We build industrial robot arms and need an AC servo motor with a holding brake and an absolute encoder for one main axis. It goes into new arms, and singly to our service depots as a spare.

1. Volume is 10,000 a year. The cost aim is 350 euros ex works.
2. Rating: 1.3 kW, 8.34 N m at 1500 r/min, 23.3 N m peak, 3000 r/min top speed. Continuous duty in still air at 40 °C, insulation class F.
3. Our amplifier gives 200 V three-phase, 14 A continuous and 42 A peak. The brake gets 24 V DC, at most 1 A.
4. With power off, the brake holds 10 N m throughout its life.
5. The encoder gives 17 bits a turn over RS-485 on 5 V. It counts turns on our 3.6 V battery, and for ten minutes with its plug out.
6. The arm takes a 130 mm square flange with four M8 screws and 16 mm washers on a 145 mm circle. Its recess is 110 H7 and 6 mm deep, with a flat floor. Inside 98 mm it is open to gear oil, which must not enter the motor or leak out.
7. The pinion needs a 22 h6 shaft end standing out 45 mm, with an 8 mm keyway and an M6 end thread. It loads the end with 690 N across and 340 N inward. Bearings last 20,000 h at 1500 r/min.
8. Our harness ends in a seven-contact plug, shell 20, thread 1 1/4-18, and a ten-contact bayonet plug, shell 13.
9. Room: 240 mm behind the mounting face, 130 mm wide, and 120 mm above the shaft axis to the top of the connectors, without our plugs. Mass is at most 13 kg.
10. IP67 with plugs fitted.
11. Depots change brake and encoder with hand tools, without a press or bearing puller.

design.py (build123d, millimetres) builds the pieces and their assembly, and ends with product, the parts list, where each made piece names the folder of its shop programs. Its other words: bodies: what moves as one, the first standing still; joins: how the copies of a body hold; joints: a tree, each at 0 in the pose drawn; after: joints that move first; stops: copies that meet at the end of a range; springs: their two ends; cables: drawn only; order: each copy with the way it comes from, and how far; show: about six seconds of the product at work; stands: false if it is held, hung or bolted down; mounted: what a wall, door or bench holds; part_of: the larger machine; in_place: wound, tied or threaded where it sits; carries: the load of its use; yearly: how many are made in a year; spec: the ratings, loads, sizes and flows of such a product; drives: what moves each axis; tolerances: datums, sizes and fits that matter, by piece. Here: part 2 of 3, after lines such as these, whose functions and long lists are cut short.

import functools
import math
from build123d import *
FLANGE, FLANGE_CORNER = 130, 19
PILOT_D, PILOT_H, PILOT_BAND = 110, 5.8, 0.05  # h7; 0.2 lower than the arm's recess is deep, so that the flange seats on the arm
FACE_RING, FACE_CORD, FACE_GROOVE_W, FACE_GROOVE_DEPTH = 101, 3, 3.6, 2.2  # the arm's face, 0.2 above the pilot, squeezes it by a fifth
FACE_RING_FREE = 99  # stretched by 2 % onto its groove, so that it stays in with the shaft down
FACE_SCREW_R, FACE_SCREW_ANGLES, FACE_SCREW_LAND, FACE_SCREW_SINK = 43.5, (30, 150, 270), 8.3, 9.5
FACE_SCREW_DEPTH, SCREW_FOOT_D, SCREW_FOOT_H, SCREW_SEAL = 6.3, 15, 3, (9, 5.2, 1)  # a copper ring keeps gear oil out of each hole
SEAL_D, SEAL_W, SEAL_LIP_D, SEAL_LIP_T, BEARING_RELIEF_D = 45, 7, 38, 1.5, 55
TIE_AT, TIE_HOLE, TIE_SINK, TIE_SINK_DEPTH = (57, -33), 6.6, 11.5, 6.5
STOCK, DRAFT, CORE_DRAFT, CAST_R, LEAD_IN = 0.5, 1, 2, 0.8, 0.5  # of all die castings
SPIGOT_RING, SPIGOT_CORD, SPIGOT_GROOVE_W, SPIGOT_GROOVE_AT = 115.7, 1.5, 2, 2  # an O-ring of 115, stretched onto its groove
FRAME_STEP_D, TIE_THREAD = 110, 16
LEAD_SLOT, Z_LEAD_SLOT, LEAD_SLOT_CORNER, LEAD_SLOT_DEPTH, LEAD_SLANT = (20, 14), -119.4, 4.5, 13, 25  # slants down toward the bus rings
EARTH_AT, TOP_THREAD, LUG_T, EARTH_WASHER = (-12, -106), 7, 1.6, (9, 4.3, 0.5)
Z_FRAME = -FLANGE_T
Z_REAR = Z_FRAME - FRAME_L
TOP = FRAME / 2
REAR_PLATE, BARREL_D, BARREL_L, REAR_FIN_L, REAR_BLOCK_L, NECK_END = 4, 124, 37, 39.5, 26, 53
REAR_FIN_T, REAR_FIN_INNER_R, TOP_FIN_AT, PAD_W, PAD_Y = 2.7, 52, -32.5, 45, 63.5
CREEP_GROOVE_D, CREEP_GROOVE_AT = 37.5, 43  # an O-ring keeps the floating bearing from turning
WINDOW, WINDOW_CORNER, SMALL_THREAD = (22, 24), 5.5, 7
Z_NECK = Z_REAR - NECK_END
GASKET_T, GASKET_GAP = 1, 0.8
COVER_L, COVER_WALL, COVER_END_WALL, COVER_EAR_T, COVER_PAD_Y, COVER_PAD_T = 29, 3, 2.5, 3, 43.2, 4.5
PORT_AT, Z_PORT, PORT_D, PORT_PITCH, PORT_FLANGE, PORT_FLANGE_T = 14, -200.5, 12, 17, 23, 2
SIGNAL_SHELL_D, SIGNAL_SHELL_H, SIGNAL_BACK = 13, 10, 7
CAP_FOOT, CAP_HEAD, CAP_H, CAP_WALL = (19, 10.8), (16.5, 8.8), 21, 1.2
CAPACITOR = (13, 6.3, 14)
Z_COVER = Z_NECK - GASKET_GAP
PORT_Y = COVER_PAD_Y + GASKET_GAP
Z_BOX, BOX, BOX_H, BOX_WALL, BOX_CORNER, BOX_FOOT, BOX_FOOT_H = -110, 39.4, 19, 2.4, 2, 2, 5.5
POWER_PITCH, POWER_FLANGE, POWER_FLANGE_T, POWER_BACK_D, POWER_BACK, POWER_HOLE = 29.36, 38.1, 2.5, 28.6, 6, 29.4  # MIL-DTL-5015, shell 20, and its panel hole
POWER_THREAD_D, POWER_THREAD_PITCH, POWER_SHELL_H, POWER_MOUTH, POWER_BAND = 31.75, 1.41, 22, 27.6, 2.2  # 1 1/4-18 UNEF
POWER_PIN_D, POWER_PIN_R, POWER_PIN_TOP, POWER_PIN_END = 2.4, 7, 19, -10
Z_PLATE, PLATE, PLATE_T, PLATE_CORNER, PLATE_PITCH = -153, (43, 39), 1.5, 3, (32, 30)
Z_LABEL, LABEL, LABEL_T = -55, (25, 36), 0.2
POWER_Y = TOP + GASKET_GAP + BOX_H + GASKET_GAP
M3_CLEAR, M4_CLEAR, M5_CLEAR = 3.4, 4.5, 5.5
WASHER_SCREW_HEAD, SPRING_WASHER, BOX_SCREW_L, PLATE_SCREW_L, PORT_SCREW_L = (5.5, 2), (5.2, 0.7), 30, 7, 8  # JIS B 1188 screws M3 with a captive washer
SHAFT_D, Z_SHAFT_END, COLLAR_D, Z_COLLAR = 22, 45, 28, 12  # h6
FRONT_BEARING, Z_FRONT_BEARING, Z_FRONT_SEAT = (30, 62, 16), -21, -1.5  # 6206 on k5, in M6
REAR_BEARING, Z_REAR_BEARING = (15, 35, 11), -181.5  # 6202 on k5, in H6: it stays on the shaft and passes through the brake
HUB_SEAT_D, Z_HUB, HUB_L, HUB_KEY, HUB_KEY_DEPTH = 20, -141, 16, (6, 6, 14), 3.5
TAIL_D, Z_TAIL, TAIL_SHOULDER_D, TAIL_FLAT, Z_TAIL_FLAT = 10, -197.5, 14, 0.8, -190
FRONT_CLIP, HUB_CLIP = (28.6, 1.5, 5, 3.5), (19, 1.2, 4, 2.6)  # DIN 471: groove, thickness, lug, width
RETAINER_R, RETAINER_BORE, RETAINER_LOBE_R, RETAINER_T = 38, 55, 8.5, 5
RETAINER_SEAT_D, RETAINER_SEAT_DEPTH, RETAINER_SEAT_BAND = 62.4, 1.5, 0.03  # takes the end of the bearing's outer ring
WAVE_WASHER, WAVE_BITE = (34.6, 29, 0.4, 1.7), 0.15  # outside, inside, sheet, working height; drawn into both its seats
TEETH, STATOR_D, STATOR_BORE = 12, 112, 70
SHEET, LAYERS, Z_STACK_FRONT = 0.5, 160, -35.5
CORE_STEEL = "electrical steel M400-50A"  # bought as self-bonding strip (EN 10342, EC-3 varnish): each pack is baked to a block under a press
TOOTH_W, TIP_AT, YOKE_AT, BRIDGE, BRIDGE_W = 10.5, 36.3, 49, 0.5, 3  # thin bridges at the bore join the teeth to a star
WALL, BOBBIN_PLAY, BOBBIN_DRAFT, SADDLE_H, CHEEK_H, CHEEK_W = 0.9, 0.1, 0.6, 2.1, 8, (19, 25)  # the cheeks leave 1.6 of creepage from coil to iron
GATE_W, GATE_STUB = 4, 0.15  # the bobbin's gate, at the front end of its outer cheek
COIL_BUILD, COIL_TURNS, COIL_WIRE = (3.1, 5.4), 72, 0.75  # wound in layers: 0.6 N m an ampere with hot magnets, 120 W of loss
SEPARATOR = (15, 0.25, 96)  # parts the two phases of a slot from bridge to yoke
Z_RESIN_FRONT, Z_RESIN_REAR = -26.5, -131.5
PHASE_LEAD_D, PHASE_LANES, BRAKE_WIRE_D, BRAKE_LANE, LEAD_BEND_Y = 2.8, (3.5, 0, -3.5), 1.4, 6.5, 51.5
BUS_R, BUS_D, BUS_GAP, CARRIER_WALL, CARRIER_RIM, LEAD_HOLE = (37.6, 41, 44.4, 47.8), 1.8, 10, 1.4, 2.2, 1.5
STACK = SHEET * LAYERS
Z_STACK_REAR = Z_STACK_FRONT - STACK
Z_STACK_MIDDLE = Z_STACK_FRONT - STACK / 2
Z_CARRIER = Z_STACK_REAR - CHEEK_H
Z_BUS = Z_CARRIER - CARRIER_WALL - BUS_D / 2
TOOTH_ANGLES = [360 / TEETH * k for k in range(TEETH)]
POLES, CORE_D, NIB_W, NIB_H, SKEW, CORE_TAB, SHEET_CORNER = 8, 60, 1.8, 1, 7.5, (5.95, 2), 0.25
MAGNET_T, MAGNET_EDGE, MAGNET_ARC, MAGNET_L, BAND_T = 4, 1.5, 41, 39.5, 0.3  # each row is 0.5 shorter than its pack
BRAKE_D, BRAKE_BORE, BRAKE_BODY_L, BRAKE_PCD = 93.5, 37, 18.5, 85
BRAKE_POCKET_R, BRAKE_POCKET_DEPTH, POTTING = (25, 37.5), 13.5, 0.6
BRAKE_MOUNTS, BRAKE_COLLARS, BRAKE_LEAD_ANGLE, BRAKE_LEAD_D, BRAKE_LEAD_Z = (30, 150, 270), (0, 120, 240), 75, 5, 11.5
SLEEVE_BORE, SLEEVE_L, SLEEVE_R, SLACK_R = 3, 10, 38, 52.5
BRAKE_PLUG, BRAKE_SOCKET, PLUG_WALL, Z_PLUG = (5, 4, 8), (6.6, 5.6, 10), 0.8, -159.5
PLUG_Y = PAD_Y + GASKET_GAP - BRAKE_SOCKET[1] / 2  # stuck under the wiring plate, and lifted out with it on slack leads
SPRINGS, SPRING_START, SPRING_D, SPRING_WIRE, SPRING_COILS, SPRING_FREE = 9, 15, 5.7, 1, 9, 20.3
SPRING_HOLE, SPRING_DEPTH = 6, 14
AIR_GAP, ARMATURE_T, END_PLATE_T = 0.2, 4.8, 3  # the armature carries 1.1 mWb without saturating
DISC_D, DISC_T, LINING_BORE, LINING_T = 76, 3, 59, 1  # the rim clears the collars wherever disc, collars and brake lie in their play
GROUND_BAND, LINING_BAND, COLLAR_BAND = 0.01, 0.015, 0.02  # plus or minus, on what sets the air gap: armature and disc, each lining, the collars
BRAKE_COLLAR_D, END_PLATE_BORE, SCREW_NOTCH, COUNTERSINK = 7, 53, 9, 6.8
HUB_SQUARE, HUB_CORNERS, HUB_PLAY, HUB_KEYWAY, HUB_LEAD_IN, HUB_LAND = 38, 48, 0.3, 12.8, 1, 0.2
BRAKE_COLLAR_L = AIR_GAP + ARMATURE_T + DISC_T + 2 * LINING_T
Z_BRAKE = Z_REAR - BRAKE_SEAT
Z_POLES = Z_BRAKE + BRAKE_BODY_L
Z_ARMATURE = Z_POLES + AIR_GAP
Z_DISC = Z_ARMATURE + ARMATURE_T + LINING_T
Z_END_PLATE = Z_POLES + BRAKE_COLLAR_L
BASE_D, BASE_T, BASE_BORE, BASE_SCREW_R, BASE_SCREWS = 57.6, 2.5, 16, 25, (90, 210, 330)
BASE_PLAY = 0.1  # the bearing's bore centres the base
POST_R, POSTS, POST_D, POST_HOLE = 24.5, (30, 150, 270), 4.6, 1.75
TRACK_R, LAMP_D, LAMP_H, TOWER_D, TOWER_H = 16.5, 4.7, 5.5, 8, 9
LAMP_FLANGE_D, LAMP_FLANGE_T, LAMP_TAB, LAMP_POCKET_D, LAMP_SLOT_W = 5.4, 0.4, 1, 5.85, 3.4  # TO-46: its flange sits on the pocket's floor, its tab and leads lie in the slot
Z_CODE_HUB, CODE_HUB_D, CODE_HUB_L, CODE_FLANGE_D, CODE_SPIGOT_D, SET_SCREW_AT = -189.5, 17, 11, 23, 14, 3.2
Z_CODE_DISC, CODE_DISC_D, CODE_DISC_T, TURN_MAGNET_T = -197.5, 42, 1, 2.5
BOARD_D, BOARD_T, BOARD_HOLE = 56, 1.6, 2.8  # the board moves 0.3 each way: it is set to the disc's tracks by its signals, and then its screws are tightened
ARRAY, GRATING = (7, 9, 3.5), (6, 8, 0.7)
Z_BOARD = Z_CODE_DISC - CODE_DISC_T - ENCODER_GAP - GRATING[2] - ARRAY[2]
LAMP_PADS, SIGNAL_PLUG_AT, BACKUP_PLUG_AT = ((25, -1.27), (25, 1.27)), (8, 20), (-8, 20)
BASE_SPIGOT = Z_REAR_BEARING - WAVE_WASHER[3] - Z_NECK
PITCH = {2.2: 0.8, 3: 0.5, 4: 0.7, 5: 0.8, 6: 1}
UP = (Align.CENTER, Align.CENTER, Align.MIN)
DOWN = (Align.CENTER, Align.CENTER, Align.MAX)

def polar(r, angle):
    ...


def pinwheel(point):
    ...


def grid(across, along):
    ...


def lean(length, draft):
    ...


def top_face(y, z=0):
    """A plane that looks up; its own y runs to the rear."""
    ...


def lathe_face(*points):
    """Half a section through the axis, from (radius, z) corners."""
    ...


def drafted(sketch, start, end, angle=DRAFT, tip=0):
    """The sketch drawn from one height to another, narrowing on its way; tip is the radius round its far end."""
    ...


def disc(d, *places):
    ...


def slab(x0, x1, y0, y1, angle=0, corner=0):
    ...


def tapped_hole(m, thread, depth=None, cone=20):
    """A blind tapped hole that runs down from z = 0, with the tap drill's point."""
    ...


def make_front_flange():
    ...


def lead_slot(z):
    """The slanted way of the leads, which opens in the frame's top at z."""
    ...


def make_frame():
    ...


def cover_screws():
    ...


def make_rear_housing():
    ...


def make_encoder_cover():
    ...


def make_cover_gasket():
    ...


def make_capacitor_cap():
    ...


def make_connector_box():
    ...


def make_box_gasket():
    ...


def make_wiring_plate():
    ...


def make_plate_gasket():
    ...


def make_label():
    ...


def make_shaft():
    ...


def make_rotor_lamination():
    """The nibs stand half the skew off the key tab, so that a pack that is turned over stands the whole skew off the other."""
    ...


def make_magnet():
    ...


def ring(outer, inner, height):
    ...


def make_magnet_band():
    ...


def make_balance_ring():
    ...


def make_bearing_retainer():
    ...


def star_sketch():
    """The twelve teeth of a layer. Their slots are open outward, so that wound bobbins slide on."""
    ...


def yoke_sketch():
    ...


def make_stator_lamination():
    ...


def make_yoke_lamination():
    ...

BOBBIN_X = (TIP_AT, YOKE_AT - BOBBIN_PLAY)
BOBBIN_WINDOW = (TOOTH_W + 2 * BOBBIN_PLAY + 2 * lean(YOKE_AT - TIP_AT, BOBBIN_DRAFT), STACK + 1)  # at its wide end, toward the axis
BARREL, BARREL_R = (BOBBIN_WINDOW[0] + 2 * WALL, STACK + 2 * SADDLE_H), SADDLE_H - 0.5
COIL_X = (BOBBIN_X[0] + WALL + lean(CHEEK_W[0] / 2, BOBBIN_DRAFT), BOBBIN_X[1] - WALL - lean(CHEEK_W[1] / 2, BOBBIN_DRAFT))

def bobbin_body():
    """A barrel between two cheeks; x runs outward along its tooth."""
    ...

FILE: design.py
def bobbin_window():
    with BuildPart() as window:
        with BuildSketch(Plane.YZ.offset(BOBBIN_X[0])):
            Rectangle(*BOBBIN_WINDOW)
        extrude(amount=BOBBIN_X[1] - BOBBIN_X[0], taper=BOBBIN_DRAFT)
    return window.part


def make_bobbin():
    """Encloses its tooth and lines tip and yoke in one piece, with no seam toward the iron."""
    with BuildPart() as bobbin:
        add(bobbin_body())
        add(bobbin_window(), mode=Mode.SUBTRACT)
    return bobbin.part


def coil_body():
    """The winding's envelope, with more layers where the slot is wider."""
    low, high = COIL_BUILD
    slope = (high - low) / lean(1, 180 / TEETH)
    with BuildPart() as body:
        with BuildSketch(Plane.YZ.offset(COIL_X[0] + slope).reverse()) as widest:
            RectangleRounded(BARREL[0] + 2 * high, BARREL[1] + 2 * high, BARREL_R + high)
        extrude(amount=slope, taper=180 / TEETH)
        extrude(widest.sketch, amount=COIL_X[0] + slope - COIL_X[1])
    return body.part


def make_coil():
    with BuildPart() as coil:
        add(coil_body())
        add(bobbin_body(), mode=Mode.SUBTRACT)
    return coil.part


def make_separator():
    """Stands on the middle line of a slot, which runs along x."""
    with BuildPart() as strip:
        with Locations((STATOR_BORE / 2 + BRIDGE + 0.05 + SEPARATOR[0] / 2, 0)):
            Box(*SEPARATOR)
    return strip.part


def coil_leads():
    """Tooth angle and bus ring of each coil end: the innermost ring is the star point, then U, V and W."""
    return [(360 / TEETH * k, BUS_R[bus]) for k in range(TEETH) for bus in (0, 1 + k % 3)]


def make_ring_carrier():
    half = (BUS_R[1] - BUS_R[0] - CARRIER_WALL) / 2
    with BuildPart() as carrier:
        add(ring(2 * (BUS_R[-1] + half + CARRIER_WALL), 2 * (BUS_R[0] - half - CARRIER_WALL), CARRIER_WALL))
        with BuildSketch(Plane.XY.offset(CARRIER_WALL)):
            for r in (BUS_R[-1] + 2 * half + CARRIER_WALL, *BUS_R[::-1]):
                Circle(r - half)
                Circle(r - half - CARRIER_WALL, mode=Mode.SUBTRACT)
        extrude(amount=CARRIER_RIM)
        with Locations(*[polar(r, -angle) for angle, r in coil_leads()]):
            Hole(LEAD_HOLE / 2)
    return carrier.part


def make_bus_ring(r, d=BUS_D):
    with BuildPart() as bus:
        with BuildSketch(Plane.XZ):
            with Locations((r, 0)):
                Circle(d / 2)
        revolve(axis=Axis.Z, revolution_arc=360 - BUS_GAP)
    return bus.part


BUS_ANGLE = 290  # the rings' gaps lie at the bottom


def lead_way(x, start, bend_z, d):
    """A lead's way through the resin: from (y, z) round one bend, and up the slanted slot to just above the frame."""
    with BuildLine() as way:
        FilletPolyline((x, *start), (x, LEAD_BEND_Y, bend_z), (x, TOP + 1, bend_z + lean(TOP + 1 - LEAD_BEND_Y, LEAD_SLANT)), radius=3.2 * d)
    return way.wire()


def phase_ways():
    behind = Z_CARRIER - CARRIER_WALL - CARRIER_RIM - PHASE_LEAD_D / 2 - 0.1
    return [lead_way(x, (math.sqrt(r * r - x * x), behind), behind, PHASE_LEAD_D) for r, x in zip(BUS_R[1:], PHASE_LANES)]


def brake_ways():
    return [lead_way(side * BRAKE_LANE, (LEAD_BEND_Y, Z_RESIN_REAR - 1), Z_RESIN_REAR + 4, BRAKE_WIRE_D) for side in (-1, 1)]


def make_stator_resin():
    """Cast round a mandrel in the frame. It fills the slots, covers coil ends and bus rings, and plugs the frame's slot with the leads held in it."""
    bore, step, rim = STATOR_BORE / 2, FRAME_STEP_D / 2, STATOR_D / 2
    with BuildPart() as resin:
        revolve(lathe_face((bore, Z_RESIN_FRONT), (step, Z_RESIN_FRONT), (step, Z_STACK_FRONT), (rim, Z_STACK_FRONT), (rim, Z_RESIN_REAR), (bore, Z_RESIN_REAR)), Axis.Z)
        add(lead_slot(Z_LEAD_SLOT))
        # what is cast in: leads, bus rings, carrier, cores, wound bobbins and separators
        for d, ways in ((PHASE_LEAD_D, phase_ways()), (BRAKE_WIRE_D, brake_ways())):
            for way in ways:
                with BuildSketch(Plane(way @ 0, z_dir=way % 0)):
                    Circle(d / 2 + 0.2)
                sweep(path=way, mode=Mode.SUBTRACT)
        with Locations(Location((0, 0, Z_BUS), (0, 0, BUS_ANGLE))):
            add([make_bus_ring(r, BUS_D + 0.1) for r in BUS_R], mode=Mode.SUBTRACT)
        with Locations(Location((0, 0, Z_CARRIER), (180, 0, 0))):
            add(make_ring_carrier(), mode=Mode.SUBTRACT)
        with Locations(*[(*polar(r, angle), Z_BUS) for angle, r in coil_leads()]):
            Cylinder(LEAD_HOLE / 2, Z_STACK_REAR - Z_BUS - 2 * SADDLE_H, align=UP, mode=Mode.SUBTRACT)
        with Locations((0, 0, Z_STACK_REAR)):
            add(extrude(star_sketch() + yoke_sketch(), STACK, mode=Mode.PRIVATE), mode=Mode.SUBTRACT)
        with Locations((0, 0, Z_STACK_MIDDLE)):
            with PolarLocations(0, TEETH):
                add([bobbin_body() + coil_body(), make_separator().rotate(Axis.Z, 180 / TEETH)], mode=Mode.SUBTRACT)
        with Locations((0, 0, Z_STACK_FRONT + CHEEK_H)):
            with PolarLocations(BOBBIN_X[1] - WALL / 2, TEETH):
                Box(WALL, GATE_W, GATE_STUB, align=UP, mode=Mode.SUBTRACT)
    return resin.part


# ---------------------------------------------------------------- brake
def brake_places(angles):
    return [polar(BRAKE_PCD / 2, a) for a in angles]


def spring_places():
    return brake_places([SPRING_START + 360 / SPRINGS * k for k in range(SPRINGS)])


def make_brake_body():
    with BuildPart() as body:
        add(ring(BRAKE_D, BRAKE_BORE, BRAKE_BODY_L))
        chamfer(body.edges().filter_by(GeomType.CIRCLE).group_by(SortBy.RADIUS)[-1], LEAD_IN)
        with BuildSketch(Plane.XY.offset(BRAKE_BODY_L)):
            Circle(BRAKE_POCKET_R[1])
            Circle(BRAKE_POCKET_R[0], mode=Mode.SUBTRACT)
        extrude(amount=-BRAKE_POCKET_DEPTH, mode=Mode.SUBTRACT)
        with Locations((0, 0, BRAKE_BODY_L)):
            with Locations(*spring_places()):
                Cylinder(SPRING_HOLE / 2, SPRING_DEPTH, align=DOWN, mode=Mode.SUBTRACT)
            with Locations(*brake_places(BRAKE_MOUNTS)):
                Hole(M4_CLEAR / 2)
            with Locations(*brake_places(BRAKE_COLLARS)):
                add(tapped_hole(3, SMALL_THREAD + 1), mode=Mode.SUBTRACT)
        with Locations(Plane((*polar(BRAKE_POCKET_R[1] - 1, BRAKE_LEAD_ANGLE), BRAKE_LEAD_Z), z_dir=polar(1, BRAKE_LEAD_ANGLE))):
            Cylinder(BRAKE_LEAD_D / 2, BRAKE_D / 4, align=UP, mode=Mode.SUBTRACT)
    return body.part


BRAKE_COIL_H = BRAKE_POCKET_DEPTH - 2 * POTTING


def make_brake_coil():
    return ring(2 * BRAKE_POCKET_R[1] - 0.2, 2 * BRAKE_POCKET_R[0] + 0.2, BRAKE_COIL_H)


def make_brake_potting():
    return ring(2 * BRAKE_POCKET_R[1], 2 * BRAKE_POCKET_R[0], POTTING + 0.3)


def make_brake_spring():
    return ring(SPRING_D, SPRING_D - 2 * SPRING_WIRE, SPRING_DEPTH + AIR_GAP)


def brake_plate_sketch(bore, notches):
    with BuildSketch() as plate:
        Circle(BRAKE_D / 2)
        for angle, width in notches:
            with Locations(Location(polar(BRAKE_PCD / 2 + width, angle), angle)):
                SlotCenterToCenter(2 * width, width, mode=Mode.SUBTRACT)
        fillet([v for v in plate.vertices() if math.hypot(v.X, v.Y) > BRAKE_D / 2 - 0.01 and abs(v.Y) > 0.1], 1.5)
        Circle(bore / 2, mode=Mode.SUBTRACT)
    return plate.sketch


def armature_sketch():
    return brake_plate_sketch(BRAKE_BORE + 1, [(a, SCREW_NOTCH) for a in BRAKE_MOUNTS] + [(a, BRAKE_COLLAR_D + 0.2) for a in BRAKE_COLLARS])


def end_plate_sketch():
    return brake_plate_sketch(END_PLATE_BORE, [(a, SCREW_NOTCH) for a in BRAKE_MOUNTS])


def make_armature():
    with BuildPart() as armature:
        extrude(armature_sketch(), ARMATURE_T)
    return armature.part


def make_end_plate():
    with BuildPart() as plate:
        extrude(end_plate_sketch(), END_PLATE_T)
        with Locations(*[(x, y, END_PLATE_T) for x, y in brake_places(BRAKE_COLLARS)]):
            CounterSinkHole(M3_CLEAR / 2, COUNTERSINK / 2, counter_sink_angle=90)
    return plate.part


def make_brake_collar():
    return ring(BRAKE_COLLAR_D, M3_CLEAR, BRAKE_COLLAR_L)


def hub_square(play=0.0, wall=0.0):
    with BuildSketch() as square:
        side = HUB_SQUARE + play + 2 * wall
        Rectangle(side, side, rotation=45)
        Circle(HUB_CORNERS / 2 + play + wall, mode=Mode.INTERSECT)
        fillet(square.vertices(), 1.5 + wall)
    return square.sketch


def hub_bore(stock=0.0):
    with BuildSketch() as bore:
        Circle(HUB_SEAT_D / 2 + 0.01 - stock)
        RectangleRounded(HUB_KEY[0] + 0.03, HUB_KEYWAY, 0.25, align=(Align.CENTER, Align.MIN))
    return bore.sketch


def make_brake_hub(stock=0.0):
    """Its rear end has a lead-in for the disc; as sintered, it has stock in its bore."""
    with BuildPart() as hub:
        with BuildSketch(Plane.XY.offset(HUB_LEAD_IN)):
            add(hub_square())
        extrude(amount=HUB_L - HUB_LEAD_IN)
        add(drafted(hub_square(wall=-HUB_LAND), HUB_LEAD_IN, 0, 45))
        extrude(hub_bore(stock), HUB_L, mode=Mode.SUBTRACT)
    return hub.part


def make_friction_disc():
    """The steel core, which takes the hub's blows and carries a lining on each face."""
    with BuildPart() as core:
        with BuildSketch():
            Circle(DISC_D / 2)
            add(hub_square(HUB_PLAY), mode=Mode.SUBTRACT)
        extrude(amount=DISC_T)
    return core.part


# ---------------------------------------------------------------- encoder; its pieces are built with z to the rear
BASE_H = Z_NECK - Z_BOARD
LAMP_FOOT = TOWER_H + 0.5 - LAMP_H


def make_encoder_base():
    spigot, posts = (REAR_BEARING[1] - BASE_PLAY) / 2, [polar(POST_R, -a) for a in POSTS]
    with BuildPart() as base:
        add(ring(BASE_D, BASE_BORE, BASE_T))
        with BuildSketch():  # enters the bearing's bore, and seats the wave washer
            Circle(spigot)
            Circle(WAVE_WASHER[1] / 2, mode=Mode.SUBTRACT)
        extrude(amount=-BASE_SPIGOT)
        add(drafted(disc(POST_D + 0.5, *posts), BASE_T, BASE_H))
        add(drafted(disc(POST_HOLE + 0.05, *posts), BASE_H, BASE_H - SMALL_THREAD, 0.5), mode=Mode.SUBTRACT)
        add(drafted(disc(TOWER_D + 0.3, (TRACK_R, 0)), BASE_T, TOWER_H))
        add(drafted(disc(LAMP_POCKET_D, (TRACK_R, 0)), TOWER_H, LAMP_FOOT, DRAFT), mode=Mode.SUBTRACT)
        add(drafted(slab(TRACK_R - LAMP_SLOT_W / 2, TRACK_R + TOWER_D, -LAMP_SLOT_W / 2, LAMP_SLOT_W / 2), TOWER_H, BASE_T, DRAFT), mode=Mode.SUBTRACT)  # way out for the lamp's leads
        with Locations(*[polar(BASE_SCREW_R, -a) for a in BASE_SCREWS]):
            Hole(M3_CLEAR / 2)
    return base.part


CODE_SEAT = Z_CODE_HUB - Z_CODE_DISC


def code_hub_profile():
    body, flange, spigot = CODE_HUB_D / 2, CODE_FLANGE_D / 2, CODE_SPIGOT_D / 2 - 0.02
    return [(body, 0), (body, CODE_SEAT - 1.5), (flange, CODE_SEAT - 1.5), (flange, CODE_SEAT), (spigot, CODE_SEAT), (spigot, CODE_HUB_L - 0.3), (spigot - 0.3, CODE_HUB_L)]


def make_code_hub():
    bore = TAIL_D / 2 + 0.01
    with BuildPart() as hub:
        revolve(lathe_face((bore, 0), *code_hub_profile(), (bore, CODE_HUB_L)), Axis.Z)
        with Locations(Plane((0, 0, SET_SCREW_AT), z_dir=(0, -1, 0))):
            Cylinder(3 / 2, CODE_HUB_D, align=UP, mode=Mode.SUBTRACT)  # M3
    return hub.part


def make_encoder_board():
    with BuildPart() as board:
        with BuildSketch():
            Circle(BOARD_D / 2)
            with Locations(*[polar(POST_R, -a) for a in POSTS]):
                Circle(BOARD_HOLE / 2, mode=Mode.SUBTRACT)
        extrude(amount=BOARD_T)
    return board.part


# ---------------------------------------------------------------- bought parts
def block(length, width, height, corner=0.3):
    with BuildPart() as part:
        with BuildSketch():
            RectangleRounded(length, width, corner)
        extrude(amount=height)
    return part.part


def shank(m, length, top=0.0):
    return [(m / 2, top), (m / 2, 0.12 * m - length), (0.38 * m, -length), (0, -length)]


def make_cap_screw(m, length):
    """ISO 4762."""
    head, key = {3: (5.5, 2.5), 4: (7, 3), 5: (8.5, 4), 6: (10, 5)}[m]
    with BuildPart() as screw:
        revolve(lathe_face((0, m), (0.45 * head, m), (head / 2, 0.9 * m), (head / 2, 0), *shank(m, length)), Axis.Z)
        with BuildSketch(Plane.XY.offset(m)):
            RegularPolygon(key / 2, 6, major_radius=False)
        extrude(amount=-0.55 * m, mode=Mode.SUBTRACT)
    return screw.part


def make_pan_screw(m, length, size=None):
    """ISO 7045, and the tapping screw with the same head; size gives another head."""
    head, high = size or {2.2: (4, 1.6), 3: (5.6, 2.4), 4: (8, 3.1)}[m]
    with BuildPart() as screw:
        revolve(lathe_face((0, high), (head / 2, high), (head / 2, 0), *shank(m, length)), Axis.Z)
        fillet(screw.faces().sort_by(Axis.Z)[-1].edges(), 0.55 * high)
        with BuildSketch(Plane.XY.offset(high)):
            Rectangle(0.55 * head, 0.13 * head)
            Rectangle(0.13 * head, 0.55 * head)
        extrude(amount=-0.6 * high, mode=Mode.SUBTRACT)
    return screw.part


def make_washer_screw(length):
    """JIS B 1188, M3: a pan head with a captive spring washer, which is drawn flat."""
    d, thick = SPRING_WASHER
    with BuildPart() as screw:
        Cylinder(d / 2, thick, align=UP)
        with Locations((d / 2, 0)):  # the washer's split
            Box(d - 3, 0.4, thick, align=UP, mode=Mode.SUBTRACT)
        with Locations((0, 0, thick)):
            add(make_pan_screw(3, length, WASHER_SCREW_HEAD))
    return screw.part


def make_countersunk_screw(m, length):
    """ISO 10642."""
    with BuildPart() as screw:
        revolve(lathe_face((0, 0), (1.12 * m, 0), *shank(m, length, -0.62 * m)), Axis.Z)
        with BuildSketch():
            RegularPolygon(m / 3, 6, major_radius=False)
        extrude(amount=-0.45 * m, mode=Mode.SUBTRACT)
    return screw.part


def make_set_screw(m, length):
    """ISO 4026."""
    with BuildPart() as screw:
        revolve(lathe_face((0, 0), *shank(m, length)), Axis.Z)
        with BuildSketch():
            RegularPolygon(m / 4, 6, major_radius=False)
        extrude(amount=-m / 2, mode=Mode.SUBTRACT)
    return screw.part


def make_inner_ring(bore, outside, width):
    with BuildPart() as inner:
        add(ring(bore + 0.32 * (outside - bore), bore, width))
        with Locations((0, 0, width / 2)):
            Torus((bore + outside) / 4, 0.15 * (outside - bore) + 0.02, mode=Mode.SUBTRACT)
    return inner.part

def make_outer_ring(bore, outside, width):
    """The outer ring with its balls and both shields."""
    r, race, lip = outside / 2, outside / 2 - 0.16 * (outside - bore), bore / 2 + 0.16 * (outside - bore) + 0.05
    half = [(r, 0.3), (r - 0.3, 0), (race, 0), (race, 0.4), (lip, 0.4), (lip, 0.9), (race, 0.9)]
    with BuildPart() as outer:
        revolve(lathe_face(*half, *[(x, width - z) for x, z in half[::-1]]), Axis.Z)
        with Locations((0, 0, width / 2)):
            with PolarLocations((bore + outside) / 4, 9, 10):
                Sphere(0.15 * (outside - bore))
    return outer.part


def make_circlip(groove, thickness, lug, width):
    """DIN 471."""
    r = groove / 2
    with BuildPart() as clip:
        with BuildSketch():
            with Locations((0, 0.2 * width)):
                Circle(r + 0.8 * width)
            with Locations((0, -0.6 * r)):
                Rectangle(2.4 * lug, r + lug, align=(Align.CENTER, Align.MAX))
            Circle(r + lug, mode=Mode.INTERSECT)
            Circle(r, mode=Mode.SUBTRACT)
            Rectangle(0.8 * lug, r + 2 * lug, align=(Align.CENTER, Align.MAX), mode=Mode.SUBTRACT)
            with Locations((0, -r - 0.45 * lug)):
                with GridLocations(1.6 * lug, 0, 2, 1):
                    Circle(0.2 * lug, mode=Mode.SUBTRACT)
        extrude(amount=thickness)
    return clip.part


def make_hub_key():
    with BuildPart() as key:
        with BuildSketch():
            SlotOverall(HUB_KEY[2], HUB_KEY[0])
        extrude(amount=HUB_KEY[1])
        chamfer(key.faces().sort_by(Axis.Z)[0].edges() + key.faces().sort_by(Axis.Z)[-1].edges(), 0.3)
    return key.part


def make_wave_washer():
    outside, inside, sheet, high = WAVE_WASHER
    wave = (high - sheet) / 2 + WAVE_BITE
    edges = [Edge.make_spline([(*polar(d / 2, a), wave + polar(wave, 3 * a)[0]) for a in range(0, 360, 10)], periodic=True) for d in (inside, outside)]
    with BuildPart() as washer:
        extrude(Face.make_surface_from_curves(*edges), amount=sheet, dir=(0, 0, 1))
    return washer.part


def make_shaft_seal():
    r, room, w = COLLAR_D / 2, (SEAL_D - COLLAR_D) / 2, SEAL_W
    case = [(0.93, 0), (1, 0.1), (1, 0.9), (0.93, 1), (0.8, 1), (0.76, 0.95), (0.76, 0.28)]
    lip = [(0.3, 0.28), (0.25, 0.42), (0.3, 0.56), (0.3, 0.76), (0.36, 0.8), (0.36, 0.88), (0.3, 0.95), (0.23, 0.95), (0, 0.72), (0.205, 0.28), (0.22, 0)]
    with BuildPart() as seal:
        with BuildSketch(Plane.XZ):
            Polygon(*[(r + a * room, b * w) for a, b in case], *[(r + a * w, b * w) for a, b in lip], align=None)
            with Locations((r + 0.34 * w, 0.66 * w)):
                Circle(0.07 * w)  # garter spring
        revolve(axis=Axis.Z)
    return seal.part


def make_o_ring(bore, cord):
    with BuildPart() as o_ring:
        Torus((bore + cord) / 2, cord / 2)
    return o_ring.part


def connector_plate(side, pitch, hole, thickness):
    with BuildPart() as plate:
        with BuildSketch():
            RectangleRounded(side, side, (side - pitch) / 2)
            with GridLocations(pitch, pitch, 2, 2):
                Circle(1.6, mode=Mode.SUBTRACT)
            Circle(hole / 2, mode=Mode.SUBTRACT)
        extrude(amount=thickness)
    return plate.part


def power_pins():
    return [(0, 0), *[polar(POWER_PIN_R, 60 * k) for k in range(6)]]


def make_power_receptacle():
    r, bore, back, top = POWER_THREAD_D / 2, POWER_MOUTH / 2, POWER_BACK_D / 2, POWER_SHELL_H
    crests = [top - POWER_BAND - 0.6 - POWER_THREAD_PITCH * k for k in range(11)]
    thread = [p for z in crests for p in ((r - 0.75, z + 0.6), (r, z + 0.1), (r, z - 0.1), (r - 0.75, z - 0.6))]
    with BuildPart() as shell:
        add(connector_plate(POWER_FLANGE, POWER_PITCH, POWER_BACK_D, POWER_FLANGE_T))
        revolve(lathe_face((0, 6), (bore, 6), (bore, top), (r - 1.1, top), (r - 0.75, top - 0.4), *thread, (r - 0.2, POWER_FLANGE_T + 1.5), (r - 0.2, 1), (back, 1), (back, -POWER_BACK), (0, -POWER_BACK)), Axis.Z)
        with Locations((0, -bore, 6)):  # the key
            Box(2.4, 2, top - 8, align=UP)
        with Locations(*power_pins()):
            Cylinder(POWER_PIN_D / 2, 2 * top, mode=Mode.SUBTRACT)
    return shell.part


def signal_pins():
    return [(2.2 * (k - (count - 1) / 2), y) for y, count in ((2.2, 3), (0, 4), (-2.2, 3)) for k in range(count)]


def make_signal_receptacle():
    r, back = SIGNAL_SHELL_D / 2, PORT_D / 2 - 0.7
    with BuildPart() as shell:
        add(connector_plate(PORT_FLANGE, PORT_PITCH, 2 * back, PORT_FLANGE_T))
        revolve(lathe_face((0, 3), (r - 1, 3), (r - 1, SIGNAL_SHELL_H), (r - 0.3, SIGNAL_SHELL_H), (r, SIGNAL_SHELL_H - 0.5), (r, 1), (back, 1), (back, 2 - SIGNAL_BACK), (0, 2 - SIGNAL_BACK)), Axis.Z)
        with Locations((0, 0, SIGNAL_SHELL_H - 2.5)):
            with PolarLocations(r, 3, 90):  # bayonet lugs
                Box(1.4, 2.4, 2)
        with Locations(*signal_pins()):
            Cylinder(0.4, 2 * SIGNAL_SHELL_H, mode=Mode.SUBTRACT)
    return shell.part


def make_pin(d, end, top):
    with BuildPart() as pin:
        with Locations((0, 0, end)):
            Cylinder(d / 2, top - end, align=UP)
        fillet(pin.faces().sort_by(Axis.Z)[-1].edges(), 0.45 * d)
    return pin.part


def make_brake_socket():
    with BuildPart() as socket:
        add(block(*BRAKE_SOCKET, corner=PLUG_WALL))
        with Locations((0, 0, BRAKE_SOCKET[2] / 2)):
            add(block(*BRAKE_PLUG), mode=Mode.SUBTRACT)
    return socket.part


def make_earth_lug():
    with BuildPart() as lug:
        with BuildSketch():
            Circle(4)
            Rectangle(4.6, 8, align=(Align.MIN, Align.CENTER))
            Circle(2.15, mode=Mode.SUBTRACT)
        extrude(amount=LUG_T)
        for x, width, height in ((4.6, 8, LUG_T), (7, 4.2, 4.2)):
            with BuildSketch(Plane.YZ.offset(x)):
                RectangleRounded(width, height, 0.45 * height, align=(Align.CENTER, Align.MIN))
        loft()
        with Locations(Plane.YZ.offset(7) * Location((0, 2.1))):
            Cylinder(2.1, 7, align=UP)
            Cylinder(1.3, 7, align=UP, mode=Mode.SUBTRACT)
    return lug.part


def make_lamp():
    """TO-46, with a lens."""
    with BuildPart() as lamp:
        with BuildSketch():
            Circle(LAMP_FLANGE_D / 2)
            Rectangle(LAMP_FLANGE_D / 2 + LAMP_TAB, LAMP_TAB, align=(Align.MIN, Align.CENTER))
        extrude(amount=LAMP_FLANGE_T)
        add(make_pin(LAMP_D, 0, LAMP_H))
    return lamp.part


def make_turn_magnet():
    with BuildPart() as magnet:
        Cylinder(TAIL_D / 2 - 0.02, TURN_MAGNET_T, align=UP)
    return magnet.part


# ---------------------------------------------------------------- assembly
MOTOR = Location(Plane.YZ) * Location((0, FLANGE / 2))  # the shaft points along +x, and the flange stands on the floor
FLIP = Location((0, 0, 0), (180, 0, 0))


def forward(z, place=(0, 0), angle=0):
    return MOTOR * Location((*place, z), (0, 0, angle))


def backward(z, place=(0, 0), angle=0):
    return forward(z, place, angle) * FLIP


def upright(y, z, place=(0, 0), angle=0):
    return MOTOR * Location(top_face(y, z)) * Location(place, angle)


LAYER_STATIONS = [Z_STACK_REAR + SHEET * k for k in range(LAYERS)]
ROTOR_LAYERS = [forward(z) if z >= Z_STACK_MIDDLE else forward(z + SHEET) * Location((0, 0, 0), (0, 180, 0)) for z in LAYER_STATIONS[::-1]]
MAGNETS = [(Z_STACK_MIDDLE + row * STACK / 4, 360 / POLES * k - row * SKEW / 2) for row in (1, -1) for k in range(POLES)]  # north outward where k is even, so also over the core's key
SQUEEZE = (GASKET_T - GASKET_GAP) / 2

if __name__ == "__main__":
    stator_lamination, yoke_lamination, rotor_lamination = make_stator_lamination(), make_yoke_lamination(), make_rotor_lamination()
    bobbin, coil, separator, magnet, lining = make_bobbin(), make_coil(), make_separator(), make_magnet(), ring(DISC_D, LINING_BORE, LINING_T)
    balance_ring, spigot_ring, spring, collar = make_balance_ring(), make_o_ring(SPIGOT_RING, SPIGOT_CORD), make_brake_spring(), make_brake_collar()
    flange_screw, rear_screw, face_screw, brake_screw, cover_screw = [make_cap_screw(*size) for size in ((6, 20), (6, 40), (5, 25), (4, 25), (3, 10))]
    box_screw, plate_screw, port_screw = [make_washer_screw(length) for length in (BOX_SCREW_L, PLATE_SCREW_L, PORT_SCREW_L)]
    base_screw, board_screw, collar_screw = make_pan_screw(3, 8), make_pan_screw(2.2, 6.5), make_countersunk_screw(3, 20)
    screw_seal, port_gasket = ring(*SCREW_SEAL), connector_plate(PORT_FLANGE, PORT_PITCH, PORT_D, GASKET_T)
    power_pin, signal_pin = make_pin(POWER_PIN_D, POWER_PIN_END, POWER_PIN_TOP), make_pin(0.8, -SIGNAL_BACK, SIGNAL_SHELL_H - 2)
    assembly = Compound(children=[
        forward(Z_FRAME) * make_frame(),  # Frame-1
        forward(0) * make_front_flange(),  # Front flange-1
        forward(Z_REAR) * make_rear_housing(),  # Rear housing-1
        *[forward(z) * spigot_ring for z in (Z_FRAME + SPIGOT_GROOVE_AT, Z_REAR - SPIGOT_GROOVE_AT)],  # Housing O-ring
        *[forward(-TIE_SINK_DEPTH, p) * flange_screw for p in pinwheel(TIE_AT)],  # Flange screw
        *[backward(Z_REAR - REAR_BLOCK_L, p) * rear_screw for p in pinwheel(TIE_AT)],  # Rear screw
        *[forward(PILOT_H - FACE_SCREW_DEPTH, polar(FACE_SCREW_R, a)) * screw_seal for a in FACE_SCREW_ANGLES],  # Screw seal
        *[forward(PILOT_H - FACE_SCREW_DEPTH + SCREW_SEAL[2], polar(FACE_SCREW_R, a)) * face_screw for a in FACE_SCREW_ANGLES],  # Face screw
        forward(PILOT_H - FACE_GROOVE_DEPTH + FACE_CORD / 2) * make_o_ring(FACE_RING, FACE_CORD),  # Face ring-1
        forward(Z_FRONT_SEAT) * make_shaft_seal(),  # Shaft seal-1
        forward(Z_FRONT_BEARING + RETAINER_SEAT_DEPTH - RETAINER_T) * make_bearing_retainer(),  # Bearing retainer-1
        forward(Z_FRONT_BEARING) * make_outer_ring(*FRONT_BEARING),  # Front bearing outer ring-1
        forward(Z_FRONT_BEARING) * make_inner_ring(*FRONT_BEARING),  # Front bearing inner ring-1
        forward(Z_REAR_BEARING) * make_outer_ring(*REAR_BEARING),  # Rear bearing outer ring-1
        forward(Z_REAR_BEARING) * make_inner_ring(*REAR_BEARING),  # Rear bearing inner ring-1
        forward(Z_REAR - CREEP_GROOVE_AT) * make_o_ring(CREEP_GROOVE_D - 2 * SPIGOT_CORD, SPIGOT_CORD),  # Creep ring-1
        backward(Z_REAR_BEARING + WAVE_BITE) * make_wave_washer(),  # Wave washer-1
        forward(0) * make_shaft(),  # Shaft-1
        forward(Z_FRONT_BEARING + FRONT_BEARING[2]) * make_circlip(*FRONT_CLIP),  # Bearing circlip-1
        *[place * rotor_lamination for place in ROTOR_LAYERS],  # Rotor lamination
        *[forward(z, angle=a) * magnet for z, a in MAGNETS],  # Magnet
        forward(Z_STACK_REAR) * make_magnet_band(),  # Magnet band-1
        *[place * balance_ring for place in (forward(Z_STACK_FRONT), backward(Z_STACK_REAR))],  # Balance ring
        *[forward(z) * stator_lamination for z in LAYER_STATIONS],  # Stator lamination
        *[forward(z) * yoke_lamination for z in LAYER_STATIONS],  # Yoke lamination
        *[forward(Z_STACK_MIDDLE, angle=a) * bobbin for a in TOOTH_ANGLES],  # Bobbin
        *[forward(Z_STACK_MIDDLE, angle=a) * coil for a in TOOTH_ANGLES],  # Coil
        *[forward(Z_STACK_MIDDLE, angle=a + 180 / TEETH) * separator for a in TOOTH_ANGLES],  # Phase separator
        backward(Z_CARRIER) * make_ring_carrier(),  # Ring carrier-1
        forward(Z_BUS, angle=BUS_ANGLE) * make_bus_ring(BUS_R[0]),  # Star ring-1
        forward(Z_BUS, angle=BUS_ANGLE) * make_bus_ring(BUS_R[1]),  # Bus ring U-1
        forward(Z_BUS, angle=BUS_ANGLE) * make_bus_ring(BUS_R[2]),  # Bus ring V-1
        forward(Z_BUS, angle=BUS_ANGLE) * make_bus_ring(BUS_R[3]),  # Bus ring W-1
        forward(0) * make_stator_resin(),  # Stator resin-1
        forward(Z_BRAKE) * make_brake_body(),  # Brake body-1
        forward(Z_POLES - BRAKE_POCKET_DEPTH) * make_brake_coil(),  # Brake coil-1
        forward(Z_POLES - BRAKE_POCKET_DEPTH + BRAKE_COIL_H) * make_brake_potting(),  # Brake potting-1
        forward(Z_BRAKE + BRAKE_LEAD_Z, angle=BRAKE_LEAD_ANGLE) * Location(Plane.YZ.offset(SLEEVE_R)) * ring(BRAKE_LEAD_D, SLEEVE_BORE, SLEEVE_L),  # Lead sleeve-1
        forward(Z_PLUG, (0, PLUG_Y)) * make_brake_socket(),  # Brake socket-1
        forward(Z_PLUG + BRAKE_SOCKET[2] / 2, (0, PLUG_Y)) * block(*BRAKE_PLUG),  # Brake plug-1
        *[forward(Z_POLES - SPRING_DEPTH, p) * spring for p in spring_places()],  # Brake spring
        *[forward(Z_POLES, p) * collar for p in brake_places(BRAKE_COLLARS)],  # Brake collar
        forward(Z_ARMATURE) * make_armature(),  # Armature-1
        forward(Z_DISC) * make_friction_disc(),  # Friction disc-1
        *[forward(z) * lining for z in (Z_DISC - LINING_T, Z_DISC + DISC_T)],  # Friction lining
        forward(Z_END_PLATE) * make_end_plate(),  # End plate-1
        *[forward(Z_END_PLATE + END_PLATE_T - 0.04, p) * collar_screw for p in brake_places(BRAKE_COLLARS)],  # Collar screw
        *[forward(Z_POLES, p) * brake_screw for p in brake_places(BRAKE_MOUNTS)],  # Brake screw
        forward(Z_HUB) * make_brake_hub(),  # Brake hub-1
        upright(HUB_SEAT_D / 2 - HUB_KEY_DEPTH, Z_HUB + HUB_L / 2, angle=90) * make_hub_key(),  # Hub key-1
        forward(Z_HUB - HUB_CLIP[1]) * make_circlip(*HUB_CLIP),  # Hub circlip-1
        backward(Z_NECK) * make_encoder_base(),  # Encoder base-1
        *[backward(Z_NECK - BASE_T, polar(BASE_SCREW_R, a)) * base_screw for a in BASE_SCREWS],  # Base screw
        backward(Z_NECK - LAMP_FOOT, (TRACK_R, 0)) * make_lamp(),  # Encoder LED-1
        backward(Z_CODE_HUB) * make_code_hub(),  # Code hub-1
        upright(TAIL_D / 2 - TAIL_FLAT + 4, Z_CODE_HUB - SET_SCREW_AT) * make_set_screw(3, 4),  # Set screw-1
        backward(Z_CODE_DISC) * ring(CODE_DISC_D, CODE_SPIGOT_D, CODE_DISC_T),  # Code disc-1
        forward(Z_CODE_HUB - CODE_HUB_L) * make_turn_magnet(),  # Turn magnet-1
        backward(Z_BOARD) * make_encoder_board(),  # Encoder board-1
        forward(Z_BOARD, (TRACK_R, 0)) * block(*ARRAY),  # Photodiode array-1
        forward(Z_BOARD + ARRAY[2], (TRACK_R, 0)) * block(*GRATING),  # Grating-1
        *[backward(Z_BOARD - BOARD_T, polar(POST_R, a)) * board_screw for a in POSTS],  # Board screw
        forward(Z_COVER - SQUEEZE) * make_cover_gasket(),  # Cover gasket-1
        forward(Z_COVER) * make_encoder_cover(),  # Encoder cover-1
        *[backward(Z_COVER - COVER_EAR_T, p) * cover_screw for p in cover_screws()],  # Cover screw
        *[upright(PORT_Y - GASKET_T + SQUEEZE, Z_PORT, (x, 0)) * port_gasket for x in (PORT_AT, -PORT_AT)],  # Port gasket
        upright(PORT_Y, Z_PORT, (PORT_AT, 0)) * make_signal_receptacle(),  # Encoder receptacle-1
        *[upright(PORT_Y, Z_PORT, (PORT_AT + x, y)) * signal_pin for x, y in signal_pins()],  # Encoder contact
        upright(PORT_Y, Z_PORT, (-PORT_AT, 0)) * make_capacitor_cap(),  # Capacitor cap-1
        upright(PORT_Y + CAP_H - CAP_WALL - CAPACITOR[2], Z_PORT, (-PORT_AT, 0), 90) * block(*CAPACITOR, corner=3),  # Backup capacitor-1
        *[upright(PORT_Y + PORT_FLANGE_T, Z_PORT, (port + x, y)) * port_screw for port in (PORT_AT, -PORT_AT) for x, y in grid(PORT_PITCH, PORT_PITCH)],  # Port screw
        upright(TOP, EARTH_AT[1], (EARTH_AT[0], 0)) * make_earth_lug(),  # Earth lug-1
        upright(TOP + LUG_T, EARTH_AT[1], (EARTH_AT[0], 0)) * ring(*EARTH_WASHER),  # Earth washer-1
        upright(TOP + LUG_T + EARTH_WASHER[2], EARTH_AT[1], (EARTH_AT[0], 0)) * make_pan_screw(4, 8),  # Earth screw-1
        upright(TOP - SQUEEZE, Z_BOX) * make_box_gasket(),  # Box gasket-1
        upright(TOP + GASKET_GAP, Z_BOX) * make_connector_box(),  # Connector box-1
        upright(POWER_Y - GASKET_T + SQUEEZE, Z_BOX) * connector_plate(POWER_FLANGE, POWER_PITCH, POWER_HOLE, GASKET_T),  # Receptacle gasket-1
        upright(POWER_Y, Z_BOX) * make_power_receptacle(),  # Power receptacle-1
        *[upright(POWER_Y, Z_BOX, p) * power_pin for p in power_pins()],  # Power contact
        *[upright(POWER_Y + POWER_FLANGE_T, Z_BOX, p) * box_screw for p in grid(POWER_PITCH, POWER_PITCH)],  # Box screw
        upright(PAD_Y - SQUEEZE, Z_PLATE) * make_plate_gasket(),  # Plate gasket-1
        upright(PAD_Y + GASKET_GAP, Z_PLATE) * make_wiring_plate(),  # Wiring plate-1
        *[upright(PAD_Y + GASKET_GAP + PLATE_T, Z_PLATE, p) * plate_screw for p in grid(*PLATE_PITCH)],  # Plate screw
        upright(TOP, Z_LABEL) * make_label(),  # Rating label-1
    ])


# ---------------------------------------------------------------- product
def copies(name, count, first=1, step=1):
    return [f"{name}-{k}" for k in range(first, count + 1, step)]


def world(x, y, z):
    return [z, x, y + FLANGE / 2]


def point(place, way):
    return ["body", world(*place), [way[2], way[0], way[1]]]


def made(folder, material, finish):
    return {"folder": folder, "material": material, "finish": finish}


def bought(name, material, finish, grams, **more):
    return {"bought": name, "material": material, "finish": finish, "grams": grams, **more}


def screw(name, finish="blackened steel"):
    return {"bought": name, "finish": finish}


def washer_screw(length, finish="zinc steel"):
    thread = {"male": True, "d": 3, "pitch": PITCH[3], "from": [0, 0, 0], "to": [0, 0, SPRING_WASHER[1] - length]}
    return bought(f"pan head screw M3 x {length} with captive spring washer, JIS B 1188", "steel", finish, round(0.5 + 0.044 * length, 1), threads=[thread])


def height(datum, face, band):
    """Tolerance of a plane face over another; each is given by a point on it, as (radius, z)."""
    return {"datums": [[datum[0], 0, datum[1]]], "features": [{"at": [face[0], 0, face[1]], "place": band}]}


def put(names, way, travel, **more):
    return {"put": [names] if isinstance(names, str) else names, "from": way, "travel": travel, **more}


def pack(name, sheets, way):
    """Sheets that are stacked on a mandrel and baked under a press, so that their varnish bonds them to one block."""
    return {"group": name, "steps": [{"put": sheets[:1]}, *[put(sheet, way, 5) for sheet in sheets[1:]]]}


def radial(angle):
    return [0, *polar(1, angle)]


FRONT, REAR, ABOVE, BELOW = [1, 0, 0], [-1, 0, 0], [0, 0, 1], [0, 0, -1]
UPWARD, FORWARD, REARWARD = (0, 1, 0), (0, 0, 1), (0, 0, -1)  # as the pieces are built
PAINT = "#353537 paint"
POWER_SOCKET, SIGNAL_SOCKET = "sealed box receptacle MS3102E 20-15P, 7 pins, 500 V 23 A, IP67", "flange receptacle, shell 13, 10 pins, 200 V 3 A, IP67"
BRAKE_CONNECTOR = "latching wire-to-wire connector, 2 poles, 2 mm pitch, 100 V 3 A"
STATOR_SHEETS, YOKE_SHEETS, ROTOR_SHEETS = copies("Stator lamination", LAYERS), copies("Yoke lamination", LAYERS), copies("Rotor lamination", LAYERS)
ROTOR_PACKS = ROTOR_SHEETS[:LAYERS // 2], ROTOR_SHEETS[LAYERS // 2:]
BUS_RINGS = ["Star ring-1", "Bus ring U-1", "Bus ring V-1", "Bus ring W-1"]


def cable(d, finish, *way):
    return {"d": d, "finish": finish, "through": [point(*p) for p in way]}


# The slack of each contact's lead in the box, as (across, above the frame, forward of the middle): the receptacle lifts clear for soldering
BOX_SLACK = {1: ((7, 5.5, -6.5), (15, 2.5, 3.5), (6.5, 2.5, 9.5)), 6: ((-7.5, 11.5, -11.5), (-14.5, 11.5, -5.5), (-12.5, 7, 3)), 2: ((-4.5, 6.5, -2), (-3, 3.5, 12.5), (8, 4, 12.5)),
             4: ((13.5, 5, 3.5), (12.5, 9, -6), (0.5, 7.5, -6)), 7: ((-2.5, 10, -8), (8.5, 7, -1), (15, 10, 7)), 5: ((5, 12.5, -14.5), (-4.5, 11.5, -10.5), (-6.5, 8.5, -4))}
PHASE_CONTACTS, EARTH_CONTACT, BRAKE_CONTACTS = (1, 6, 2), 4, (7, 5)


def to_contact(start, number):
    x, y = power_pins()[number - 1]
    places = [Vector(start), *[Vector(across, TOP + above, Z_BOX + ahead) for across, above, ahead in BOX_SLACK[number]], Vector(x, POWER_Y + POWER_PIN_END, Z_BOX - y)]
    headings = [*[after - before for before, after in zip(places, places[2:])], (places[-1] - places[-2]).normalized() + Vector(UPWARD)]
    return [(tuple(place), tuple(heading.normalized())) for place, heading in zip(places[1:], headings)]


def along(way):
    return [(tuple(edge @ 0), tuple(edge % 0)) for edge in way.order_edges()] + [(tuple(way @ 1), tuple(way % 1))]


def round_brake(angle, z, turn):
    """A point of the slack that lies round the brake; turn is 1 or -1 as the angle grows or falls, and 0 on the way to the rear."""
    return (*polar(SLACK_R, angle), z), (*polar(turn, angle + 90), 0) if turn else REARWARD


def power_cables():
    cables = [cable(0.9, "copper", ((*polar(r, a), Z_CARRIER + 4), REARWARD), ((*polar(r, a), Z_BUS + BUS_D / 2), REARWARD)) for a, r in coil_leads()]
    for way, colour, contact in zip(phase_ways(), ("red", "white", "blue"), PHASE_CONTACTS):
        ((x, y, _), heading), *onward = along(way)  # soldered to the ring's back
        cables.append(cable(PHASE_LEAD_D, f"{colour} plastic", ((x, y, Z_BUS - (BUS_D + PHASE_LEAD_D) / 2), heading), *onward, *to_contact(way @ 1, contact)))
    crimp, mouth = [(EARTH_AT[0] + x, TOP + 2.1, EARTH_AT[1]) for x in (10, 14)]
    cables.append(cable(2.4, "green plastic", (crimp, (1, 0, 0)), (mouth, (1, 0, 0)), *to_contact(mouth, EARTH_CONTACT)))
    out, bend, plug_end = (*polar(1, BRAKE_LEAD_ANGLE), 0), 3 * BRAKE_WIRE_D, Z_PLUG + BRAKE_SOCKET[2] / 2 + BRAKE_PLUG[2]
    for side, way, contact in zip((-1, 1), brake_ways(), BRAKE_CONTACTS):
        z, back = Z_BRAKE + BRAKE_LEAD_Z + 0.75 * side, Z_PLUG - bend - 0.75 * side
        cables.append(cable(BRAKE_WIRE_D, "yellow plastic", ((*polar(BRAKE_POCKET_R[1] - 0.1, BRAKE_LEAD_ANGLE), z), out), ((*polar(SLEEVE_R + SLEEVE_L, BRAKE_LEAD_ANGLE), z), out),
                            round_brake(69, z, -1), round_brake(55, z, -1), round_brake(49.5 - side, (z + back) / 2, 0), round_brake(55, back, 1), round_brake(83 - side, back, 1),
                            ((side, PLUG_Y - bend, Z_PLUG - bend), UPWARD), ((side, PLUG_Y, Z_PLUG), FORWARD)))
        near, far = Z_RESIN_REAR - 6, Z_RESIN_REAR - 16
        slack = [round_brake(90 - side * 13, near, -side), round_brake(90 - side * 33, near, -side), round_brake(90 - side * 39, (near + far) / 2, 0),
                 round_brake(90 - side * 33, far, side), round_brake(90 - side * 7, plug_end + bend, side), ((side, PLUG_Y - bend, plug_end + bend), UPWARD), ((side, PLUG_Y, plug_end), REARWARD)]
        cables.append(cable(BRAKE_WIRE_D, "yellow plastic", *[(place, [-v for v in heading]) for place, heading in slack[::-1]], *along(way), *to_contact(way @ 1, contact)))
    return cables


def service_loop(plug, lane, end):
    """From a plug of the board, down behind it and up to the cover's top: long enough to lay the cover aside."""
    side, behind, down = math.copysign(1, plug[0]), Z_COVER - COVER_L + COVER_END_WALL + 2, (0, -1, 0)
    x, y, back = plug[0] + side * lane, plug[1] + 3, plug[0] + side * (10 - lane)
    return [((x, y, Z_BOARD - BOARD_T - 1.5), UPWARD), ((x, y + 3, Z_BOARD - BOARD_T - 4), REARWARD), ((x, y, behind), down), ((x, 5, behind), down), (((x + back) / 2, lane, behind), (side, 0, 0)),
            ((back, 5, behind), UPWARD), ((end[0], y + 2, behind), UPWARD), ((end[0], y + 7, (behind + end[2]) / 2), (0, 0.4, 1)), (end, UPWARD)]


def encoder_cables():
    cables = [cable(0.8, "grey plastic", *service_loop(SIGNAL_PLUG_AT, k - 2.5, (PORT_AT + x, PORT_Y - SIGNAL_BACK, Z_PORT - y))) for k, (x, y) in enumerate(signal_pins()[:6])]
    for side, colour in ((-1, "black"), (1, "red")):
        way = service_loop(BACKUP_PLUG_AT, side / 2, (-PORT_AT, PORT_Y - SIGNAL_BACK, Z_PORT + 2.5 * side))
        cables.append(cable(0.8, f"{colour} plastic", *way, ((-PORT_AT, PORT_Y + CAP_H - CAP_WALL - CAPACITOR[2], Z_PORT + 2.5 * side), UPWARD)))
    for (x, y), colour in zip(LAMP_PADS, ("black", "red")):
        foot = Z_NECK - LAMP_FOOT + 0.4
        cables.append(cable(0.6, f"{colour} plastic", ((TRACK_R, 0.6 * y, foot), (1, 0, 0)), ((x - 4, 0.6 * y, foot), (1, 0, 0)), ((x, y, Z_NECK - TOWER_H), REARWARD), ((x, y, Z_BOARD), REARWARD)))
    return cables


product = {
    "name": "AC servo motor 1.3 kW with brake and absolute encoder",
    "yearly": 10000,
    "pieces": {
        "Frame": made("frame", "aluminium 6063-T6", PAINT),
        "Front flange": made("front_flange", "aluminium A380", "aluminium"),  # only face and pilot stay bare; rim and back are painted black
        "Rear housing": made("rear_housing", "aluminium A380", PAINT),
        "Encoder cover": made("encoder_cover", "aluminium A380", PAINT),
        "Connector box": made("connector_box", "aluminium A380", PAINT),
        "Wiring plate": made("wiring_plate", "steel DC01", PAINT),
        "Capacitor cap": made("capacitor_cap", "PBT-GF30 V0", "black plastic"),
        "Rating label": made("rating_label", "PET", "#d8d8d4 plastic"),
        "Cover gasket": made("cover_gasket", "rubber NBR", "black rubber"),
        "Box gasket": made("box_gasket", "rubber NBR", "black rubber"),
        "Plate gasket": made("plate_gasket", "rubber NBR", "black rubber"),
        "Shaft": made("shaft", "steel C45", "bright steel"),
        "Bearing retainer": made("bearing_retainer", "mild steel S235", "zinc steel"),
        "Rotor lamination": made("rotor_lamination", CORE_STEEL, "steel"),
        "Balance ring": made("balance_ring", "brass C360", "brass"),
        "Stator lamination": made("stator_lamination", CORE_STEEL, "steel"),
        "Yoke lamination": made("yoke_lamination", CORE_STEEL, "steel"),
        "Bobbin": made("bobbin", "PPS-GF40", "#e8e0c8 plastic"),
        "Ring carrier": made("ring_carrier", "PPS-GF40", "#e8e0c8 plastic"),

        "Star ring": made("star_ring", "copper", "copper"),
        "Bus ring U": made("bus_ring_u", "copper", "copper"),
        "Bus ring V": made("bus_ring_v", "copper", "copper"),
        "Bus ring W": made("bus_ring_w", "copper", "copper"),
        "Brake body": made("brake_body", "free-cutting steel 11SMnPb30", "zinc steel"),
        "Brake spring": made("brake_spring", "spring steel", "steel"),
        "Brake collar": made("brake_collar", "stainless steel 303", "stainless steel"),
        "Armature": made("armature", "mild steel S235", "zinc steel"),
        "End plate": made("end_plate", "mild steel S235", "zinc steel"),
        "Friction disc": made("friction_disc", "mild steel S235", "blackened steel"),
        "Brake hub": made("brake_hub", "sintered steel", "steel"),
        "Encoder base": made("encoder_base", "PPS-GF40", "black plastic"),
        "Code hub": made("code_hub", "aluminium 6061-T6", "aluminium"),
        "Encoder board": made("encoder_board", "FR4", "green plastic"),
        "Coil": bought(f"enamelled copper wire {COIL_WIRE}, class F, {COIL_TURNS} turns", "copper", "copper", 59),
        "Brake coil": bought("enamelled copper wire 0.35, 840 turns, self-bonded and taped: brake coil 24 V 19.4 W", "copper", "copper", 142),
        "Brake potting": bought("epoxy potting resin", "epoxy", "#27408b plastic", 4),
        "Lead sleeve": bought("silicone sleeving 5 x 3, cut to 10", "silicone", "black rubber", 0.15),
        "Brake socket": bought(BRAKE_CONNECTOR, "PA6", "white plastic", 0.4),
        "Brake plug": bought(BRAKE_CONNECTOR, "PA6", "white plastic", 0.3),
        "Friction lining": bought(f"asbestos-free brake lining, ground ring {DISC_D} x {LINING_BORE} x {LINING_T}, thickness +-{LINING_BAND} with its heat-curing adhesive film, static friction 0.4", "friction compound", "#5a4632 plastic", 3.6),
        "Phase separator": bought(f"aramid insulating paper {SEPARATOR[1]}, class H, strip {SEPARATOR[0]} x {SEPARATOR[2]}", "aramid paper", "#efe6c8 plastic", 0.35),
        "Stator resin": bought("heat-conducting epoxy casting resin, class H, 0.8 W/mK", "epoxy", "#30343a plastic", 200),
        "Magnet": bought(f"arc magnet NdFeB N38SH, 22 x {MAGNET_L} x {MAGNET_T}, nickel plated", "neodymium", "nickel", 21),
        "Magnet band": bought("glass-fibre banding tape with epoxy, 0.3 thick", "glass fibre", "#c8b060 plastic", 9),
        # balls and shields are drawn as one with each outer ring
        "Front bearing outer ring": bought("ball bearing 6206-2Z, 30 x 62 x 16", "bearing steel 100Cr6", "bright steel", 145),
        "Front bearing inner ring": bought("ball bearing 6206-2Z, 30 x 62 x 16", "bearing steel 100Cr6", "bright steel", 55),
        "Rear bearing outer ring": bought("ball bearing 6202-2Z, 15 x 35 x 11", "bearing steel 100Cr6", "bright steel", 32),
        "Rear bearing inner ring": bought("ball bearing 6202-2Z, 15 x 35 x 11", "bearing steel 100Cr6", "bright steel", 13),
        "Wave washer": bought("wave spring washer for bearing 6202, 34.6 x 29 x 0.4, free height 3.8, 60 N at 1.7", "spring steel", "bright steel", 0.9, flexible=True),
        "Bearing circlip": bought("shaft circlip DIN 471 30 x 1.5, groove 28.6 x 1.6", "spring steel", "blackened steel", 3.3, flexible=True),
        "Hub circlip": bought("shaft circlip DIN 471 20 x 1.2, groove 19 x 1.3", "spring steel", "blackened steel", 1.3, flexible=True),
        "Hub key": bought("parallel key DIN6885 A 6 x 6 x 14, steel C45", "steel C45", "steel", 3.6),
        "Shaft seal": bought("rotary shaft seal 28 x 45 x 7, type A, nbr", "rubber", "black rubber", 13),
        "Screw seal": bought("flat sealing ring DIN 7603 5 x 9 x 1, copper, for M5", "copper", "copper", 0.4),
        "Face ring": {"bought": f"ORING {FACE_RING_FREE}x{FACE_CORD}", "material": "rubber NBR", "finish": "black rubber"},
        "Housing O-ring": {"bought": f"ORING {int(SPIGOT_RING)}x{SPIGOT_CORD}", "material": "rubber NBR", "finish": "black rubber"},
        "Creep ring": {"bought": f"ORING {CREEP_GROOVE_D - 2 * SPIGOT_CORD:g}x{SPIGOT_CORD}", "material": "rubber NBR", "finish": "black rubber"},
        "Encoder LED": bought("infrared LED 850 nm 20 mA with collimating lens, TO-46", "glass", "gold", 0.3),
        "Code disc": bought("glass code disc 42 x 14 x 1, chrome tracks, 512 lines with nonius and segment tracks", "glass", "clear", 3),
        "Grating": bought("glass reticle 6 x 8 x 0.7", "glass", "clear", 0.1),
        "Photodiode array": bought("photodiode array with six built-in amplifiers, 5 V, outputs 0.5 to 4.5 V, ceramic package 7 x 9", "ceramic", "black plastic", 0.6),
        "Turn magnet": bought("disc magnet 10 x 2.5, magnetised across", "neodymium", "nickel", 1.5),
        "Backup capacitor": bought("supercapacitor 5.5 V 0.47 F, 13 x 6.3 x 14", "aluminium", "blue plastic", 2),
        "Power receptacle": bought(POWER_SOCKET, "aluminium with neoprene insert", "#3a3a30 paint", 35),
        "Power contact": bought(POWER_SOCKET, "brass", "gold", 1.1),
        "Receptacle gasket": bought("flange gasket for receptacle shell 20", "rubber CR", "black rubber", 1.1),
        "Encoder receptacle": bought(SIGNAL_SOCKET, "PPS-GF40", "black plastic", 4),
        "Encoder contact": bought(SIGNAL_SOCKET, "brass", "gold", 0.06),
        "Port gasket": bought("flange gasket for receptacle shell 13", "rubber CR", "black rubber", 0.5),
